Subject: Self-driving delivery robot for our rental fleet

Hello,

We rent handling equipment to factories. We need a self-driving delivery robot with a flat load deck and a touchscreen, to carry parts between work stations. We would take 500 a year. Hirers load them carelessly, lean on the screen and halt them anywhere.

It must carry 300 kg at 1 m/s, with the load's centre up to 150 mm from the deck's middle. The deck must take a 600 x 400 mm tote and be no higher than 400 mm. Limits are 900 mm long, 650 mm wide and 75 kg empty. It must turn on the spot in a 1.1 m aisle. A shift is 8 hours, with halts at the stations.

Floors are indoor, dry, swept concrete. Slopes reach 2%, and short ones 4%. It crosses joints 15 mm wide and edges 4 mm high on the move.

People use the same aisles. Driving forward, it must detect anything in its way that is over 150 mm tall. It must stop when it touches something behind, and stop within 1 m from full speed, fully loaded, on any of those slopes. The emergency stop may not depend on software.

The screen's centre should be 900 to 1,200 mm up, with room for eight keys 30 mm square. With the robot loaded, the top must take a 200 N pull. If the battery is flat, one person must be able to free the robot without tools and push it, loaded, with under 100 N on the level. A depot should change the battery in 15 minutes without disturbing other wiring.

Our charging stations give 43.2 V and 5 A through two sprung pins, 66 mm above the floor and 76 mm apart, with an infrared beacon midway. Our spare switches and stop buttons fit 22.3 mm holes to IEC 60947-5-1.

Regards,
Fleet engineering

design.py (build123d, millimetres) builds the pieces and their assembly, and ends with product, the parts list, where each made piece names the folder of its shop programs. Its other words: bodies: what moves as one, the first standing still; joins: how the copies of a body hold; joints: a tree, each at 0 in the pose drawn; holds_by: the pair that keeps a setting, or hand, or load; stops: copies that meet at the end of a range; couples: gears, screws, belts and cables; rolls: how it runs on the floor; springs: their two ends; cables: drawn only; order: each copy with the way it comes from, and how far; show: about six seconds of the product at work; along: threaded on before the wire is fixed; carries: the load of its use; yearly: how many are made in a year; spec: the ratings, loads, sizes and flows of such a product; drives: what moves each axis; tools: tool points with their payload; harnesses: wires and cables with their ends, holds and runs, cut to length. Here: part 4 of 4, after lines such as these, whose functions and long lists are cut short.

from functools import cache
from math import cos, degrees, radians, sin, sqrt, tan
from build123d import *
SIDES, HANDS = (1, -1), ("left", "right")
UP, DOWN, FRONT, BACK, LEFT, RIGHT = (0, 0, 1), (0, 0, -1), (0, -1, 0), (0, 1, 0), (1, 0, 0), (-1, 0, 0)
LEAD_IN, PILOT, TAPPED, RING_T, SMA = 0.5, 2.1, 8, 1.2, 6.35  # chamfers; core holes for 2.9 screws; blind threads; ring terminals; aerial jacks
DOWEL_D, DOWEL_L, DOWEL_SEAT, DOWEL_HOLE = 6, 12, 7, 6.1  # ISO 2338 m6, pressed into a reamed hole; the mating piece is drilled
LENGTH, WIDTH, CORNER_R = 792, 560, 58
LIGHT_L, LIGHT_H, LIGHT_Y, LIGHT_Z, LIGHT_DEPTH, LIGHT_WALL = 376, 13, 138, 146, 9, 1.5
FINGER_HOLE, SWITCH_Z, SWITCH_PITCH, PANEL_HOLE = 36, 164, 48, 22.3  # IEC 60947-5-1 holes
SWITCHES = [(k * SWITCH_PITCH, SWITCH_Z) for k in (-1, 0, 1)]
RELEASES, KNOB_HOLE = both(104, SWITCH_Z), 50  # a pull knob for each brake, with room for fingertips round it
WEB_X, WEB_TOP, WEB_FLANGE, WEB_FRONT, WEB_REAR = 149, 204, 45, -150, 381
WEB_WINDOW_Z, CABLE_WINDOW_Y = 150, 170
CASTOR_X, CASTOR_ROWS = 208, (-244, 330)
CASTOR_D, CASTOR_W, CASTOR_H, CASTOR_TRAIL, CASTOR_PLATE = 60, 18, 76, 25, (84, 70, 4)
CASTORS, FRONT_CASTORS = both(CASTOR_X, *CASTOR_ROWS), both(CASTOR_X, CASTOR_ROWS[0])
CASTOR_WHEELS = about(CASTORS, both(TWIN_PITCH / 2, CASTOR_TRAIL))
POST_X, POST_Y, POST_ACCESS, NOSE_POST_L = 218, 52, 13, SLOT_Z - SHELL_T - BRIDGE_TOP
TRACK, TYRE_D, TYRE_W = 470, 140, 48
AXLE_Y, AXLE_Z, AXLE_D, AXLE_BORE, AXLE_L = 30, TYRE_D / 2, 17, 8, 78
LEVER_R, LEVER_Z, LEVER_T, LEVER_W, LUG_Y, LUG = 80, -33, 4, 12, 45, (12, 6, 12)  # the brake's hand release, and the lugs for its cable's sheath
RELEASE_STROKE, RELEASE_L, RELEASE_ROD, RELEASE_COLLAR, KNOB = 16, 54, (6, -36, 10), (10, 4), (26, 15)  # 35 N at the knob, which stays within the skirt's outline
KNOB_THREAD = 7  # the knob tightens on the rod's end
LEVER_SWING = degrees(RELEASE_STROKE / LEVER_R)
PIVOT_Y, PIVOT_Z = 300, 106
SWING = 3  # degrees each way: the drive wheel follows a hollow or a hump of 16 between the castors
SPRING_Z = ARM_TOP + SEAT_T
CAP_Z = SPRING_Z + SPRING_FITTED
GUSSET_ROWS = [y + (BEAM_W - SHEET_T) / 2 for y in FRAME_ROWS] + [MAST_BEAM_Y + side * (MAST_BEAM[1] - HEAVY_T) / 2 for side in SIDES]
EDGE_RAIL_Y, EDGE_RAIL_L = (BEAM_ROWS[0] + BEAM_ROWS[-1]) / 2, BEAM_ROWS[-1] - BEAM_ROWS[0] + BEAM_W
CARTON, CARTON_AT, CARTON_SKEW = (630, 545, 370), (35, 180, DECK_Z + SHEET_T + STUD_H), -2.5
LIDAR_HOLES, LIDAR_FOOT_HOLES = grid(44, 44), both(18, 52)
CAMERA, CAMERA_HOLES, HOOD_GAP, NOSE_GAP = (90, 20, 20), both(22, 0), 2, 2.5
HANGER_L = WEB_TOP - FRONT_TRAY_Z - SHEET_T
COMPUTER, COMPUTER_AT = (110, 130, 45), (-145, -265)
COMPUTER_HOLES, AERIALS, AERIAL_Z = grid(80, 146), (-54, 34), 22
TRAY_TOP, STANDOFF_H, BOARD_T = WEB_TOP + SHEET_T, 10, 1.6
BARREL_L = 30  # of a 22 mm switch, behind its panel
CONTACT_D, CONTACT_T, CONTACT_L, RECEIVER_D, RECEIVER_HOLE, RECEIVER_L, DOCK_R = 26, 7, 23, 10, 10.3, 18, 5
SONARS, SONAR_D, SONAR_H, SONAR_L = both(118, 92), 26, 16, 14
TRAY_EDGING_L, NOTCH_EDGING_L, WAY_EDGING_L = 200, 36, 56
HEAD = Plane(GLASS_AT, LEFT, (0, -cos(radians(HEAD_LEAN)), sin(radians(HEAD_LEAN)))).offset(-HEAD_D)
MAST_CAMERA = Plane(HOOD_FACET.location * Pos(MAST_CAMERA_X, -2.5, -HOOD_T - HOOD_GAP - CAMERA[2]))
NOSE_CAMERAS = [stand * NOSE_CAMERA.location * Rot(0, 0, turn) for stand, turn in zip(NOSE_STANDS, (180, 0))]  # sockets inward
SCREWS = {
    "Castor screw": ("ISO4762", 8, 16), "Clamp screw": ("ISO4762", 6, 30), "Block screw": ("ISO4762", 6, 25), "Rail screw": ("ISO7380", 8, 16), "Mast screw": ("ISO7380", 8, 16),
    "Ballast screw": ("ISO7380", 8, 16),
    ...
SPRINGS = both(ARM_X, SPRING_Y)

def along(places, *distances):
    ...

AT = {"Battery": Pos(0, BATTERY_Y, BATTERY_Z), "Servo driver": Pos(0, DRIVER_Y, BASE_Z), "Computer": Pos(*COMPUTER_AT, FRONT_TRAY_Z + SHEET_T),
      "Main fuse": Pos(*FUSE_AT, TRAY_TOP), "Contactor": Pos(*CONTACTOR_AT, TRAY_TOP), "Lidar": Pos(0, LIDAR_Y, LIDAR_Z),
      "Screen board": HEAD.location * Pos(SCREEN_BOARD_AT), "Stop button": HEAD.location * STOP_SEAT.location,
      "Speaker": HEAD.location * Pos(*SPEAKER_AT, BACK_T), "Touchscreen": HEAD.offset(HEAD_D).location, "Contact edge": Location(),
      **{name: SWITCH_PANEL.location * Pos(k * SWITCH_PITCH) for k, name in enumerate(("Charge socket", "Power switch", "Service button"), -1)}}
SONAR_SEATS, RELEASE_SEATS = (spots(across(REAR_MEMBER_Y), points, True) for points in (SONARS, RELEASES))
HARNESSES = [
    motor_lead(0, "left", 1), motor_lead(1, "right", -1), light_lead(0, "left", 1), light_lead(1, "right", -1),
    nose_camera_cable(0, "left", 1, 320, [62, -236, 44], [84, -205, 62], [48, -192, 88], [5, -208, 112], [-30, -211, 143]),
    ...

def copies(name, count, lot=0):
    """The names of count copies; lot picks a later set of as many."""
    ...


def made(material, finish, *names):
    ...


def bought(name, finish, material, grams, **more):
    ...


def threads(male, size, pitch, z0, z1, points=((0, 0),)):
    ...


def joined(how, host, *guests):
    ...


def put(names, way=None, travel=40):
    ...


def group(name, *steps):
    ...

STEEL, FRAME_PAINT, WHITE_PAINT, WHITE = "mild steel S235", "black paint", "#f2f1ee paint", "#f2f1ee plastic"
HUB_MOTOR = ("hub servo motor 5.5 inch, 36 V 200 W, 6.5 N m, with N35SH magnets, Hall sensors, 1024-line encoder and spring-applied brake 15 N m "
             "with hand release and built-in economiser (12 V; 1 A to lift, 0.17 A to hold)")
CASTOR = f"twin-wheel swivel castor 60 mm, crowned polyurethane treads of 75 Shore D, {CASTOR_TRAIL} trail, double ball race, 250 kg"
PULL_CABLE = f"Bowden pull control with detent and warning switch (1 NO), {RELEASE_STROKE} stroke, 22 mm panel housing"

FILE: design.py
STATOR_PARTS = {"Motor axle": ("steel", "steel C45", 130), "Motor lead sleeve": ("black plastic", "PVC", 10), "Motor stator": ("dark grey paint", "electrical steel M270-35A", 890),
                "Motor winding": ("copper", "copper", 315), "Motor Hall board": ("green plastic", "FR4", 4), "Motor encoder": ("black plastic", "PBT-GF30", 2),
                "Hub bearing inner ring": ("steel", "bearing steel 100Cr6", 7), "Cover bearing inner ring": ("steel", "bearing steel 100Cr6", 13),
                "Motor brake": ("zinc steel", "steel", 680), "Motor brake coil": ("copper", "copper", 155), "Motor brake armature": ("steel", "steel", 155)}
ROTOR_PARTS = {"Motor hub": ("aluminium", "aluminium A380", 245), "Motor rotor magnets": ("nickel", "steel", 175), "Motor cover": ("aluminium", "aluminium A380", 125),
               "Motor back iron": ("steel", STEEL, 290), "Motor encoder ring": ("black plastic", "PA6", 5), "Hub bearing outer ring": ("steel", "bearing steel 100Cr6", 15),
               "Cover bearing outer ring": ("steel", "bearing steel 100Cr6", 26), "Motor brake disc": ("dark grey paint", "phenolic laminate", 43), "Tyre": ("black rubber", "rubber NR", 245)}
WEBS = ("Left web-1", "Right web-1")
MEMBERS = ("Castor member-1", "Front member-1", "Battery member-1", "Rear member-1")
WELD_NUT = bought("weld nut DIN 929 M8", FRAME_PAINT, STEEL, 6, threads=threads(False, 8, 1.25, -0.9, 6.5))
PANEL_THREAD = threads(True, 22, 1, 0, -12)
TRIP = 800


def bought_screw(standard, size, length):
    """Liquid thread lock would crack ABS, so the screws that bear on it have a nylon patch."""
    if standard == "FLANGED":
        return bought(f"flanged button head screw M{size} x {length} with nylon patch lock", "zinc steel", "steel", size ** 3 / 40, threads=threads(True, size, {4: 0.7, 5: 0.8}[size], 0, -length))
    if standard == "TAPPING":
        return {"bought": f"TAPPING {size}x{length}", "finish": "zinc steel"}
    return {"bought": f"{standard} M{size}x{length}", "finish": "zinc steel"}  # fitted with medium thread lock


def spacer(length):
    return bought(f"hexagon spacer M4 x {length}, male-female", "zinc steel", "steel", length * 0.4,
                  threads=threads(True, 4, 0.7, 0, -6) + threads(False, 4, 0.7, length, length - TAPPED))

# What is pressed into each sheet before it is welded or fitted, and from which side
CLINCHED = {
    "Base plate-1": [(copies("Floor nut", 8), UP)], "Driver plate-1": [(copies("Floor nut", 4, 2), DOWN)],
    "Front member-1": [(copies("Member nut", 2), DOWN), (copies("Member nut", 2, 2), BACK)],
    "Battery member-1": [(copies("Member nut", 2, 1), DOWN)], "Rear member-1": [(copies("Member nut", 2, 3), FRONT)],
    "Lidar bracket-1": [(copies("Bracket nut", 2), UP)], "Lid beam-1": [(copies("Deck nut", 2, 3), DOWN)],
    "Electronics tray-1": [(copies("Board standoff", 8) + copies("Tray nut", 4), DOWN)], "Front tray-1": [(copies("Tray nut", 4, 1), DOWN)],
    "Mast-1": [(copies("Cover nut", 8), FRONT)], "Head plate-1": [(copies("Head nut", 4), -HEAD.z_dir)],
    **{f"Skirt bracket-{k + 1}": [(copies("Bracket nut", 1, 6 + k), DOWN)] for k in range(4)},
    **{f"Deck beam-{k + 1}": [(copies("Deck nut", 2, k), DOWN)] for k in range(3)},
    **{sheet: [(nuts, way)] for k, web in enumerate(WEBS) for sheet, nuts, way in (
        (web, copies("Web nut", 2, k), DOWN), (f"Camera bracket-{k + 1}", copies("Bracket nut", 2, k + 1), UP), (f"Edge rail-{k + 1}", copies("Shell nut", 3, k), DOWN))},
}


def clinching(sheet):
    """The mast's nuts go in through its open back; all others straight."""
    if sheet == "Mast-1":
        return group(sheet, put(sheet), *({"put": copies("Cover nut", 4, k), "path": [[0, -10, 0], [-30 * side, 0, 0], [0, 40, 0]]} for k, side in enumerate(SIDES)))
    return group(sheet, put(sheet), *(put(nuts, way, 180) for nuts, way in CLINCHED[sheet]))


def castor(n):
    return [f"Castor plate-{n}", f"Castor fork-{n}", *copies("Castor wheel", 2, n - 1)]


def drive_module(k):
    """Built on the bench, slid onto its journal from the side, then sprung."""
    n, hand, out, inward = k + 1, HANDS[k], (SIDES[k], 0, 0), (-SIDES[k], 0, 0)
    outer_bush, inner_bush = copies("Pivot bush", 2, k)
    return [
        group(f"{hand} pivot", put(f"Pivot block-{n}"), put(outer_bush, out), put(inner_bush, inward), put(copies("Block dowel", 2, k), DOWN)),
        group(f"{hand} clamp", put(f"Axle clamp-{n}"), put(copies("Clamp dowel", 2, k), UP)),
        group(f"{hand} drive", put(f"@{hand} clamp"), put([f"{part}-{n}" for part in (*STATOR_PARTS, *ROTOR_PARTS, "Motor brake lever")], UP, 100), put(f"Swing arm-{n}", UP, 80),
              put(copies("Clamp screw", 4, k), UP, 90), put(f"@{hand} pivot", UP), put(copies("Block screw", 4, k), UP), put(f"Spring seat-{n}", UP, 60),
              put(castor(2 * n), DOWN), put(copies("Castor screw", 4, 2 * k + 1), DOWN, 90)),
        put(f"Droop buffer-{n}", UP), put(f"@{hand} drive", out, 130), put(f"Pivot washer-{n}", out), put(f"Pivot nut-{n}", out),
        put(f"Spring bolt-{n}", DOWN, 160), put(f"Suspension spring-{n}", UP, 130),
        group(f"{hand} cap", put(f"Spring cap-{n}"), put(f"Bump buffer-{n}", DOWN)), put(f"@{hand} cap", UP, 120), put(f"Preload nut-{n}", UP, 70)]


def release_cable(k):
    """Sheath and wire of a pull control, from the brake through the web's window to the tail."""
    hand, side = HANDS[k], SIDES[k]
    x, z = side * (TRACK / 2 + LEVER_Z), AXLE_Z + LEVER_R
    housing, rod = (place.position for place in along(RELEASE_SEATS[k:k + 1], -RELEASE_L, RELEASE_ROD[1]))
    sheath = [[f"{hand} arm", [x, AXLE_Y + LUG_Y + LUG[1] / 2, z], BACK], ["chassis", [side * WEB_X, CABLE_WINDOW_Y + 20, (z + SWITCH_Z) / 2], [-side, 2, 0]], ["chassis", housing, BACK]]
    return [{"d": 5, "finish": "black plastic", "through": sheath},
            {"d": 1.5, "finish": "steel", "through": [[f"{hand} brake lever", [x, AXLE_Y + LEVER_W / 2, z], BACK], *sheath, [f"{hand} release", rod, BACK]]}]


ORDER = [
    *map(clinching, CLINCHED),
    # the lower frame is set together by its tabs and welded
    put("@Base plate-1"), put(["Battery tray-1", *copies("Anchor nut", 2)], UP), put("Castor member-1", UP), *[put(f"@{name}", UP) for name in MEMBERS[1:]],
    *[step for k, web in enumerate(WEBS) for step in (
        group(f"{HANDS[k]} web", put(f"@{web}"), put(copies("Rail nut", 3, k), DOWN, 20), *[put(f"@{bracket}", (SIDES[k], 0, 0)) for bracket in copies("Skirt bracket", 2, k)]),
        put(f"@{HANDS[k]} web", UP, 180),
        group(f"{HANDS[k]} bridge", put(f"Castor bridge-{k + 1}"), put(copies("Castor nut", 4, k), UP)), put(f"@{HANDS[k]} bridge", UP, 180))],
    put(copies("Anchor gusset", 4), UP, 180), put("Pivot shaft-1", LEFT, 520),
    # running gear
    *[step for n in (1, 3) for step in (put(castor(n), DOWN, 80), put(copies("Castor screw", 4, n - 1), DOWN, 90))],
    *drive_module(0), *drive_module(1),
    # what lies between the webs
    group("driver", put("@Driver plate-1"), put("Servo driver-1", UP), put(copies("Driver screw", 4), UP)), put("@driver", DOWN), put(copies("Hatch screw", 4), DOWN),
    put(["Battery pad-1", *copies("Side pad", 2)], UP, 180),
    put("Ballast block-1", UP, 180), put(copies("Ballast screw", 2), DOWN),
    put(["Charge socket-1", "Power switch-1", "Service button-1", *copies("Ultrasonic sensor", 2)], BACK),
    *[put([f"Release housing-{n}", f"Release rod-{n}"], BACK, 70) for n in (1, 2)],
    *[{"put": [f"Panel nut-{n}"], "path": [[0, -length, 0], [-x / 2, 0, 40], [0, 0, 120]]}
      for n, ((x, _), length) in enumerate(zip(SWITCHES + SONARS + RELEASES, [BARREL_L + 2] * 5 + [RELEASE_L] * 2), 1)],
    group("dock", put("Dock block-1"), put(["Dock receiver-1", *copies("Dock contact", 2)], BACK), put(["Receiver nut-1", *copies("Contact nut", 2)], FRONT),
          put(copies("Contact nut", 2, 1), FRONT)),
    put("@dock", BACK), put(copies("Dock screw", 2), BACK), put(copies("Nose post", 4), UP),
    # trays
    group("electronics", put("@Electronics tray-1"), put(copies("Notch edging", 2), FRONT), put("Tray edging-1", BACK),
          put(["Power board-1", "Interface board-1", "Main fuse-1", "Contactor-1"], UP), put(copies("Board screw", 8) + copies("Switchgear screw", 4), UP, 60)),
    put("@electronics", UP), put(copies("Tray screw", 4), UP),
    group("computer", put("@Front tray-1"), {"put": ["Way edging-1"], "path": [[10, 0, 0], [0, 0, 40]]}, {"put": ["Way edging-2"], "path": [[0, 10, 0], [0, 0, 40]]},
          put(copies("Tray hanger", 2), UP), put(copies("Hanger screw", 2), DOWN),
          put("Computer-1", UP, 80), put(copies("Computer screw", 4), UP, 60), put(copies("Aerial", 2), RIGHT)),
    {"put": ["@computer"], "path": [[0, -30, 0], [0, 0, 140]]}, put(copies("Front tray screw", 2), FRONT),
    # upper frame
    group("upper frame", put("Mast beam-1"), put(copies("Mast nut", 4), DOWN), put(["Left rail-1", "Right rail-1"], DOWN), *[put(f"@{beam}", UP) for beam in copies("Deck beam", 3)],
          *[{"put": copies("Rail gusset", len(GUSSET_ROWS), k), "path": [[-40 * side, 0, 0], [0, 0, -110]]} for k, side in enumerate(SIDES)],
          put("@Edge rail-1", UP), put("@Edge rail-2", UP)),
    put("@upper frame", UP, 80), put(copies("Rail screw", 6) + copies("Hanger screw", 2, 1), UP, 140),
    # skirts, nose sensors and shell
    group("front skirt", put("Front skirt-1"), put(copies("Nose window", 2), FRONT)), put("@front skirt", FRONT, 480),
    group("rear skirt", put("Rear skirt-1"), put(copies("Seam strip", 2), UP), put("Lap strip-1", RIGHT), put("Lap strip-2", LEFT), put("Contact edge-1", BACK, 180)),
    put("@rear skirt", BACK, 340), put(copies("Skirt screw", 8), UP, 240),
    group("lidar", put("@Lidar bracket-1"), put("Lidar-1", UP), put(copies("Lidar screw", 4), DOWN)),
    *[group(f"{HANDS[k]} camera", put(f"@Camera bracket-{k + 1}"), put(f"Depth camera-{k + 1}", Plane(camera).z_dir), put(copies("Camera screw", 2, k), -Plane(camera).z_dir))
      for k, camera in enumerate(NOSE_CAMERAS)],
    group("sensors", put("Sensor plate-1"), *[put(f"@{unit}", UP, 110) for unit in ("lidar", "left camera", "right camera")], put(copies("Sensor screw", 6), DOWN)),
    put("@sensors", DOWN, 140), put(copies("Sensor plate screw", 4), DOWN),
    *[group(f"{HANDS[k]} light", put(f"Light diffuser-{k + 1}"), put(f"Light strip-{k + 1}", BACK, LIGHT_L + 10)) for k in (0, 1)],
    group("shell", put("Upper shell-1"), put(copies("Ledge pad", 4), UP), put("@left light", RIGHT), put("@right light", LEFT)),
    put("@shell", UP, 210), put(copies("Shell screw", 6), UP), put(copies("Release knob", 2), BACK),
    # mast and head are built, wired and tested on the bench
    group("head plate", put("@Head plate-1"), put("Camera bar-1", -HEAD.z_dir)),
    group("head", put("Head back-1"), put("Speaker-1", HEAD.z_dir), put("Stop button-1", Plane(AT["Stop button"]).z_dir), put("Panel nut-8", -Plane(AT["Stop button"]).z_dir, 30)),
    group("bezel", put("Head bezel-1"), put("Screen tape-1", HEAD.z_dir), put("Touchscreen-1", HEAD.z_dir)),
    group("mast", put("@Mast-1"), put(copies("Cable bar", 4), DOWN, 600), put("Mast foot-1", DOWN), put("@head plate", UP, 120),
          put("Depth camera-3", FRONT), put(copies("Camera screw", 2, 2), -MAST_CAMERA.z_dir, 70),
          put("Camera hood-1", FRONT), put("Hood window-1", FRONT), put(copies("Hood screw", 2), BACK, 80),
          put("@head", HEAD.z_dir), put(copies("Head screw", 4), HEAD.z_dir, 50), put("Screen board-1", HEAD.z_dir), put(copies("Screen board screw", 4), HEAD.z_dir),
          put("@bezel", HEAD.z_dir), put(copies("Bezel screw", 4), -HEAD.z_dir, 50), put("Mast cover-1", BACK), put(copies("Cover screw", 8), BACK)),
    put("@mast", UP), put(copies("Mast screw", 4), UP),
    # the battery goes in last, the way it is changed
    put("Battery-1", UP, 310), group("strap", put("Battery strap-1"), put(["Strap pad-1", *copies("Side pad", 2, 1)], DOWN, 100)),
    put("@strap", UP, 150), put(copies("Strap screw", 4), UP, 150),
    group("lid", put("Top panel-1"), put("@Lid beam-1", DOWN)), {"put": ["@lid"], "path": [[0, 0, 40], [0, 140, 0], [0, 0, 850]]},
    put("Tread plate-1", UP), put(copies("Deck screw", 8), UP), put("Carton-1", UP),
]

product = {
    "name": "Factory delivery robot (AMR) with touchscreen",
    "yearly": 500,
    "pieces": {
        **made(STEEL, FRAME_PAINT, "Base plate", "Left web", "Right web", "Front member", "Rear member", "Battery member", "Battery tray", "Castor bridge",
               "Castor member", "Anchor gusset", "Skirt bracket",
               "Left rail", "Right rail", "Rail gusset", "Deck beam", "Mast beam", "Edge rail", "Sensor plate", "Lidar bracket", "Camera bracket"),
        **made("structural steel S355", FRAME_PAINT, "Pivot shaft"),
        **made(STEEL, "zinc steel", "Battery strap", "Ballast block"),
        **made(STEEL, "#2b2b2d paint", "Top panel", "Lid beam"),
        **made(STEEL, WHITE_PAINT, "Mast", "Mast foot", "Cable bar", "Camera bar", "Head plate"),
        **made("aluminium 5052-H32", WHITE_PAINT, "Mast cover"),
        **made("aluminium 5052-H32", "aluminium", "Tread plate", "Electronics tray", "Front tray", "Driver plate"),
        **made("aluminium 6061-T6", "aluminium", "Swing arm", "Pivot block", "Axle clamp"),
        **made("free-cutting steel 11SMnPb30", "zinc steel", "Spring cap"),
        **made("spring steel", "blackened steel", "Suspension spring"),
        **made("ABS", WHITE, "Front skirt", "Rear skirt", "Lap strip", "Seam strip", "Upper shell", "Head back", "Head bezel", "Camera hood"),
        **made("acrylic", "#101014 plastic", "Nose window", "Hood window"),  # black to the eye, clear to infrared
        **made("PC", "#bfe9ff plastic", "Light diffuser"),
        **made("rubber EPDM", "black rubber", "Battery pad", "Ledge pad"),
        **made("foam", "black rubber", "Screen tape", "Strap pad", "Side pad"),
        **made("acetal (POM)", "black plastic", "Dock block", "Spring seat"),
        **made("brass C360", "nickel", "Dock contact"),
        **made("FR4", "green plastic", "Power board", "Interface board"),
        **{name: bought(HUB_MOTOR, *data) for name, data in {**STATOR_PARTS, **ROTOR_PARTS}.items()},
        "Motor brake lever": bought(HUB_MOTOR, "zinc steel", "steel", 60),
        "Release housing": bought(PULL_CABLE, "black plastic", "PA6-GF30", 45, threads=PANEL_THREAD),
        "Release rod": bought(PULL_CABLE, "stainless steel", "stainless steel", 12, threads=threads(True, 6, 1, RELEASE_ROD[2], 2)),
        "Release knob": bought(f"mushroom knob 26 mm, M6, blind thread {KNOB_THREAD} deep", "black plastic", "PA6", 6, threads=threads(False, 6, 1, 0, KNOB_THREAD)),
        "Contact edge": bought("self-adhesive miniature contact edge 16 x 7, 1 NO with 8k2 end resistor", "black rubber", "TPE", 80),
        "Castor plate": bought(CASTOR, "zinc steel", "steel", 250),
        "Castor fork": bought(CASTOR, "zinc steel", "steel", 180),
        "Castor wheel": bought(CASTOR, "#4a3c36 plastic", "PA6", 75),
        "Battery": bought("LiFePO4 battery 38.4 V 25 Ah with protection board, thermistor, charge gauge on CAN and two recessed handles", "#24508f paint", "steel", 9000),
        "Servo driver": bought("two-channel servo driver 24-48 V, 2 x 15 A, CAN, safe torque off input", "dark grey paint", "aluminium", 450),
        "Computer": bought("fanless navigation computer 12 V 20 W with Wi-Fi", "grey paint", "aluminium", 700,
                           threads=[{"male": True, "d": SMA, "pitch": 0.7, "from": [-COMPUTER[0] / 2, y, AERIAL_Z], "to": [-COMPUTER[0] / 2 - 7, y, AERIAL_Z]} for y in AERIALS]),
        "Aerial": bought("Wi-Fi aerial, angled SMA", "black plastic", "ABS", 10, threads=threads(False, SMA, 0.7, 0, 8)),
        "Lidar": bought("lidar, 270 degrees, 25 m, 12 V 3 W, Ethernet", "#101014 plastic", "aluminium", 160, threads=threads(False, 3, 0.5, 0, TAPPED, LIDAR_HOLES)),
        "Depth camera": bought("infrared depth camera 79 x 63 degrees, USB 5 V 2 W", "black plastic", "aluminium", 55, threads=threads(False, 3, 0.5, 0, TAPPED, CAMERA_HOLES)),
        "Main fuse": bought("blade fuse 20 A 58 V in a holder with M5 studs", "black plastic", "PA6-GF30", 50),
        "Contactor": bought("DC contactor 48 V 50 A, coil 12 V 3 W, with a push-on tab on the load terminal", "black plastic", "PA6-GF30", 150),
        "Stop button": bought("emergency stop button 22 mm, latching, 2 NC, 3 A", "#d3202a plastic", "PA6", 35, threads=PANEL_THREAD),
        "Power switch": bought("latching push switch 22 mm, 48 V 10 A", "stainless steel", "stainless steel", 30, threads=PANEL_THREAD),
        "Service button": bought("push button 22 mm, 1 NO", "stainless steel", "stainless steel", 30, threads=PANEL_THREAD),
        "Charge socket": bought("three-pole charging socket 22 mm with drive inhibit pin, 60 V 10 A", "black plastic", "PA6", 20, threads=PANEL_THREAD),
        "Panel nut": bought("ring nut M22 x 1", "black plastic", "PA6", 2, threads=threads(False, 22, 1, 0, 4)),
        "Dock receiver": bought("infrared docking receiver 3.3 V, 38 kHz, in an M10 x 1 barrel", "#301018 plastic", "PC", 3, threads=threads(True, RECEIVER_D, 1, 0, -RECEIVER_L)),
        "Ultrasonic sensor": bought("ultrasonic range sensor 5 V, 30 mm to 3 m, 80 degree beam, 22 mm panel housing", "black plastic", "ABS", 15, threads=threads(True, 22, 1, 0, -SONAR_L)),
        "Light strip": bought("rigid LED light strip 12 V 3 W, ice blue", "white plastic", "PC", 12),
        "Touchscreen": bought("touchscreen display 7 inch, 1024 x 600, with cover glass", "#23264f plastic", "glass", 210),
        "Screen board": bought("Android screen computer 12 V 8 W", "green plastic", "FR4", 70),
        "Speaker": bought("speaker 28 mm, 8 ohm 2 W", "black plastic", "ABS", 8),
        "Carton": bought("shipping carton", "#b8935c paint", "card", 1500, prop=True),
        "Pivot bush": bought("flanged sintered bronze bush 20 x 24 x 16", "bronze", "sintered bronze", 18),
        "Droop buffer": bought("hollow rubber buffer 28 x 17 x 35", "black rubber", "rubber NR", 17),
        "Bump buffer": bought("hollow rubber buffer 22 x 9 x 34", "black rubber", "rubber NR", 13),
        **{name: bought(f"adhesive-lined grommet edging for 2 mm sheet, {length} long", "black plastic", "PVC", length / 70)
           for name, length in (("Tray edging", TRAY_EDGING_L), ("Notch edging", NOTCH_EDGING_L), ("Way edging", WAY_EDGING_L))},
        "Nose post": spacer(NOSE_POST_L),
        "Tray hanger": bought(f"hexagon spacer M4 x {HANGER_L}, female-female", "zinc steel", "steel", 28,
                              threads=threads(False, 4, 0.7, 0, TAPPED) + threads(False, 4, 0.7, HANGER_L, HANGER_L - TAPPED)),
        **dict.fromkeys(("Castor nut", "Anchor nut", "Rail nut", "Mast nut"), WELD_NUT),
        **{f"{name} dowel": {"bought": f"ISO2338 {DOWEL_D}x{DOWEL_L}"} for name in ("Block", "Clamp")},
        **{name: bought_screw(*kind) for name, kind in SCREWS.items()},
        **{name: {"bought": size} for name, size in {"Pivot washer": "ISO7089 M12", "Pivot nut": "ISO7040 M12", "Preload nut": "ISO7040 M8", "Contact nut": "ISO4032 M5",
                                                     "Receiver nut": "ISO4035 M10x1", "Board standoff": f"STANDOFF M3x{STANDOFF_H}"}.items()},
        **{f"{name} nut": {"bought": f"CLINCH M{size}"}
           for size, names in {3: ["Cover"], 4: ["Floor", "Web", "Member", "Bracket", "Tray", "Shell"], 5: ["Deck", "Head"]}.items() for name in names},
    },
    "bodies": {
        "chassis": ["Base plate-1"],
        **{f"{hand} arm": [*(f"{part}-{k + 1}" for part in ("Swing arm", "Pivot block", "Axle clamp", "Spring seat", *STATOR_PARTS)), f"Castor plate-{2 * k + 2}",
                           *copies("Castor screw", 4, 2 * k + 1), *copies("Pivot bush", 2, k), *copies("Clamp screw", 4, k), *copies("Block screw", 4, k),
                           *copies("Clamp dowel", 2, k), *copies("Block dowel", 2, k)] for k, hand in enumerate(HANDS)},
        **{f"{hand} wheel": [f"{part}-{k + 1}" for part in ROTOR_PARTS] for k, hand in enumerate(HANDS)},
        **{f"{hand} brake lever": [f"Motor brake lever-{n}"] for n, hand in enumerate(HANDS, 1)},
        **{f"{hand} release": [f"Release rod-{n}", f"Release knob-{n}"] for n, hand in enumerate(HANDS, 1)},
        **{f"castor {part} {n + 1}": [f"Castor {part}-{n + 1}"] for part, places in (("fork", CASTORS), ("wheel", CASTOR_WHEELS)) for n in range(len(places))},
    },
    "joins": [
        # MIG stitch welds on the frames, TIG on the mast, projection welds on the nuts, spot welds on the lid
        *joined("weld", "Base plate-1", "Left web-1", "Right web-1", "Battery tray-1", *MEMBERS, *copies("Castor bridge", 2), *copies("Anchor gusset", 4), *copies("Anchor nut", 2)),
        *[join for k, web in enumerate(WEBS)
          for join in joined("weld", web, *MEMBERS, "Pivot shaft-1", *copies("Anchor gusset", 2, k), *copies("Skirt bracket", 2, k),
                             f"Castor bridge-{k + 1}", *copies("Rail nut", 3, k))],
        *[join for k in range(2) for join in joined("weld", f"Castor bridge-{k + 1}", *copies("Castor nut", 4, k))],
        *[join for beam in copies("Deck beam", 3) for join in joined("weld", beam, "Left rail-1", "Right rail-1", *copies("Edge rail", 2))],
        *[join for k, hand in enumerate(HANDS) for gusset, beam in zip(copies("Rail gusset", len(GUSSET_ROWS), k), [*copies("Deck beam", 3), "Mast beam-1", "Mast beam-1"])
          for join in joined("weld", gusset, f"{hand.capitalize()} rail-1", beam)],
        *joined("weld", "Mast beam-1", "Left rail-1", "Right rail-1", *copies("Mast nut", 4)),
        *joined("weld", "Mast-1", "Mast foot-1", "Head plate-1", *copies("Cable bar", 4)), ["Camera bar-1", "Head plate-1", "weld"],
        ["Lid beam-1", "Top panel-1", "weld"],
        # clinched: the sheet flows into a groove and a knurl that aren't drawn
        *[[insert, sheet, "press"] for sheet, lots in CLINCHED.items() for inserts, _ in lots for insert in inserts],
        *[join for n in (1, 2) for join in (
            *joined("press", f"Pivot block-{n}", *copies("Pivot bush", 2, n - 1), *copies("Block dowel", 2, n - 1)), [f"Spring seat-{n}", f"Swing arm-{n}", "press"],
            *joined("press", f"Axle clamp-{n}", *copies("Clamp dowel", 2, n - 1)),
            [f"Bump buffer-{n}", f"Spring cap-{n}", "glue"], [f"Droop buffer-{n}", "Base plate-1", "glue"], [f"Nose window-{n}", "Front skirt-1", "glue"],
            *joined("glue", "Rear skirt-1", f"Seam strip-{n}", f"Lap strip-{n}"), [f"Light diffuser-{n}", "Upper shell-1", "glue"], [f"Light strip-{n}", f"Light diffuser-{n}", "glue"])],
        *joined("glue", "Battery tray-1", "Battery pad-1", *copies("Side pad", 2)), *joined("glue", "Battery strap-1", "Strap pad-1", *copies("Side pad", 2, 1)),
        *joined("glue", "Electronics tray-1", "Tray edging-1", *copies("Notch edging", 2)), *joined("glue", "Front tray-1", *copies("Way edging", 2)),
        *joined("glue", "Upper shell-1", *copies("Ledge pad", 4)), ["Contact edge-1", "Rear skirt-1", "glue"],
        ["Hood window-1", "Camera hood-1", "glue"], *joined("glue", "Screen tape-1", "Head bezel-1", "Touchscreen-1"), ["Speaker-1", "Head back-1", "glue"],
        ["Carton-1", "Tread plate-1", "rests"],
    ],
    "joints": [
        # a level floor holds the arms at 0; they swing below it in a hollow, and above it on a hump
        *[joint for hand, side in zip(HANDS, SIDES) for joint in (
            {"name": f"{hand} suspension", "type": "hinge", "on": "chassis", "moves": f"{hand} arm", "at": [side * CASTOR_X, PIVOT_Y, PIVOT_Z], "axis": RIGHT, "range": [-SWING, SWING]},
            {"name": f"{hand} wheel", "type": "hinge", "on": f"{hand} arm", "moves": f"{hand} wheel", "at": [side * TRACK / 2, AXLE_Y, AXLE_Z], "axis": LEFT},
            {"name": f"{hand} brake lever", "type": "hinge", "on": f"{hand} arm", "moves": f"{hand} brake lever", "at": [side * (TRACK / 2 + LEVER_Z), AXLE_Y, AXLE_Z], "axis": RIGHT,
             "range": [0, LEVER_SWING]})],
        *[{"name": f"{hand} release", "type": "slide", "on": "chassis", "moves": f"{hand} release", "at": seat.position, "axis": BACK, "range": [0, RELEASE_STROKE],
           "holds_by": [f"Release housing-{n}", f"Release rod-{n}"]} for n, (hand, seat) in enumerate(zip(HANDS, RELEASE_SEATS), 1)],
        *[{"name": f"castor swivel {n}", "type": "hinge", "on": carrier, "moves": f"castor fork {n}", "at": [x, y, CASTOR_H - 8], "axis": UP}
          for n, ((x, y), carrier) in enumerate(zip(CASTORS, ("chassis", "left arm", "chassis", "right arm")), 1)],
        *[{"name": f"castor wheel {k + 1}", "type": "hinge", "on": f"castor fork {k // 2 + 1}", "moves": f"castor wheel {k + 1}", "at": [x, y, CASTOR_D / 2], "axis": LEFT}
          for k, (x, y) in enumerate(CASTOR_WHEELS)],
    ],
    "stops": [{"joint": f"{hand} {joint}", "at": at, "between": [f"{piece}-{n}", f"{stop}-{n}"]} for n, hand in enumerate(HANDS, 1) for joint, at, piece, stop in (
        ("suspension", -SWING, "Swing arm", "Droop buffer"), ("suspension", SWING, "Spring seat", "Bump buffer"),
        ("release", 0, "Release rod", "Release housing"), ("release", RELEASE_STROKE, "Release rod", "Release housing"))],
    "couples": [{"follows": f"{hand} brake lever", "drive": f"{hand} release", "ratio": LEVER_SWING / RELEASE_STROKE, "cable": True} for hand in HANDS],
    "cables": [*release_cable(0), *release_cable(1)],
    "springs": [{"copy": f"Suspension spring-{k + 1}", "from": [f"{HANDS[k]} arm", [x, y, SPRING_Z]], "to": ["chassis", [x, y, CAP_Z]]} for k, (x, y) in enumerate(SPRINGS)],
    # direct drive: 820 degrees a second is 1 m/s
    "drives": [{"joint": f"{hand} wheel", "by": [f"Motor stator-{n}", f"Motor rotor magnets-{n}"], "rated": 6.5, "peak": 12.5, "speed": 820, "brake": True} for n, hand in enumerate(HANDS, 1)],
    "rolls": {"along": FRONT, "wheels": [["left wheel", "Tyre-1"], ["right wheel", "Tyre-2"], *([f"castor wheel {k + 1}", f"Castor wheel-{k + 1}"] for k in range(len(CASTOR_WHEELS)))]},
    "tools": [{"on": "Tread plate-1", "at": [0, EDGE_RAIL_Y, CARTON_AT[2]], "payload_kg": 300}],
    "carries": [{"on": ["Tread plate-1"], "newtons": 2950}],
    "harnesses": HARNESSES,
    "order": ORDER,
    "show": [{"light": True, "seconds": 0.5}, {"move": {"roll": TRIP}, "seconds": 2.5},
             {"move": {"roll": TRIP - 2 * CASTOR_TRAIL, **{f"castor swivel {n}": 180 for n in (1, 2, 3, 4)}}, "seconds": 1}, {"move": {"roll": 0}, "seconds": 2.5}],
    "spec": {"size": [LENGTH, WIDTH, None], "grams": 70000, "volts": 38.4, "watts": 110, "run_hours": 8},
}
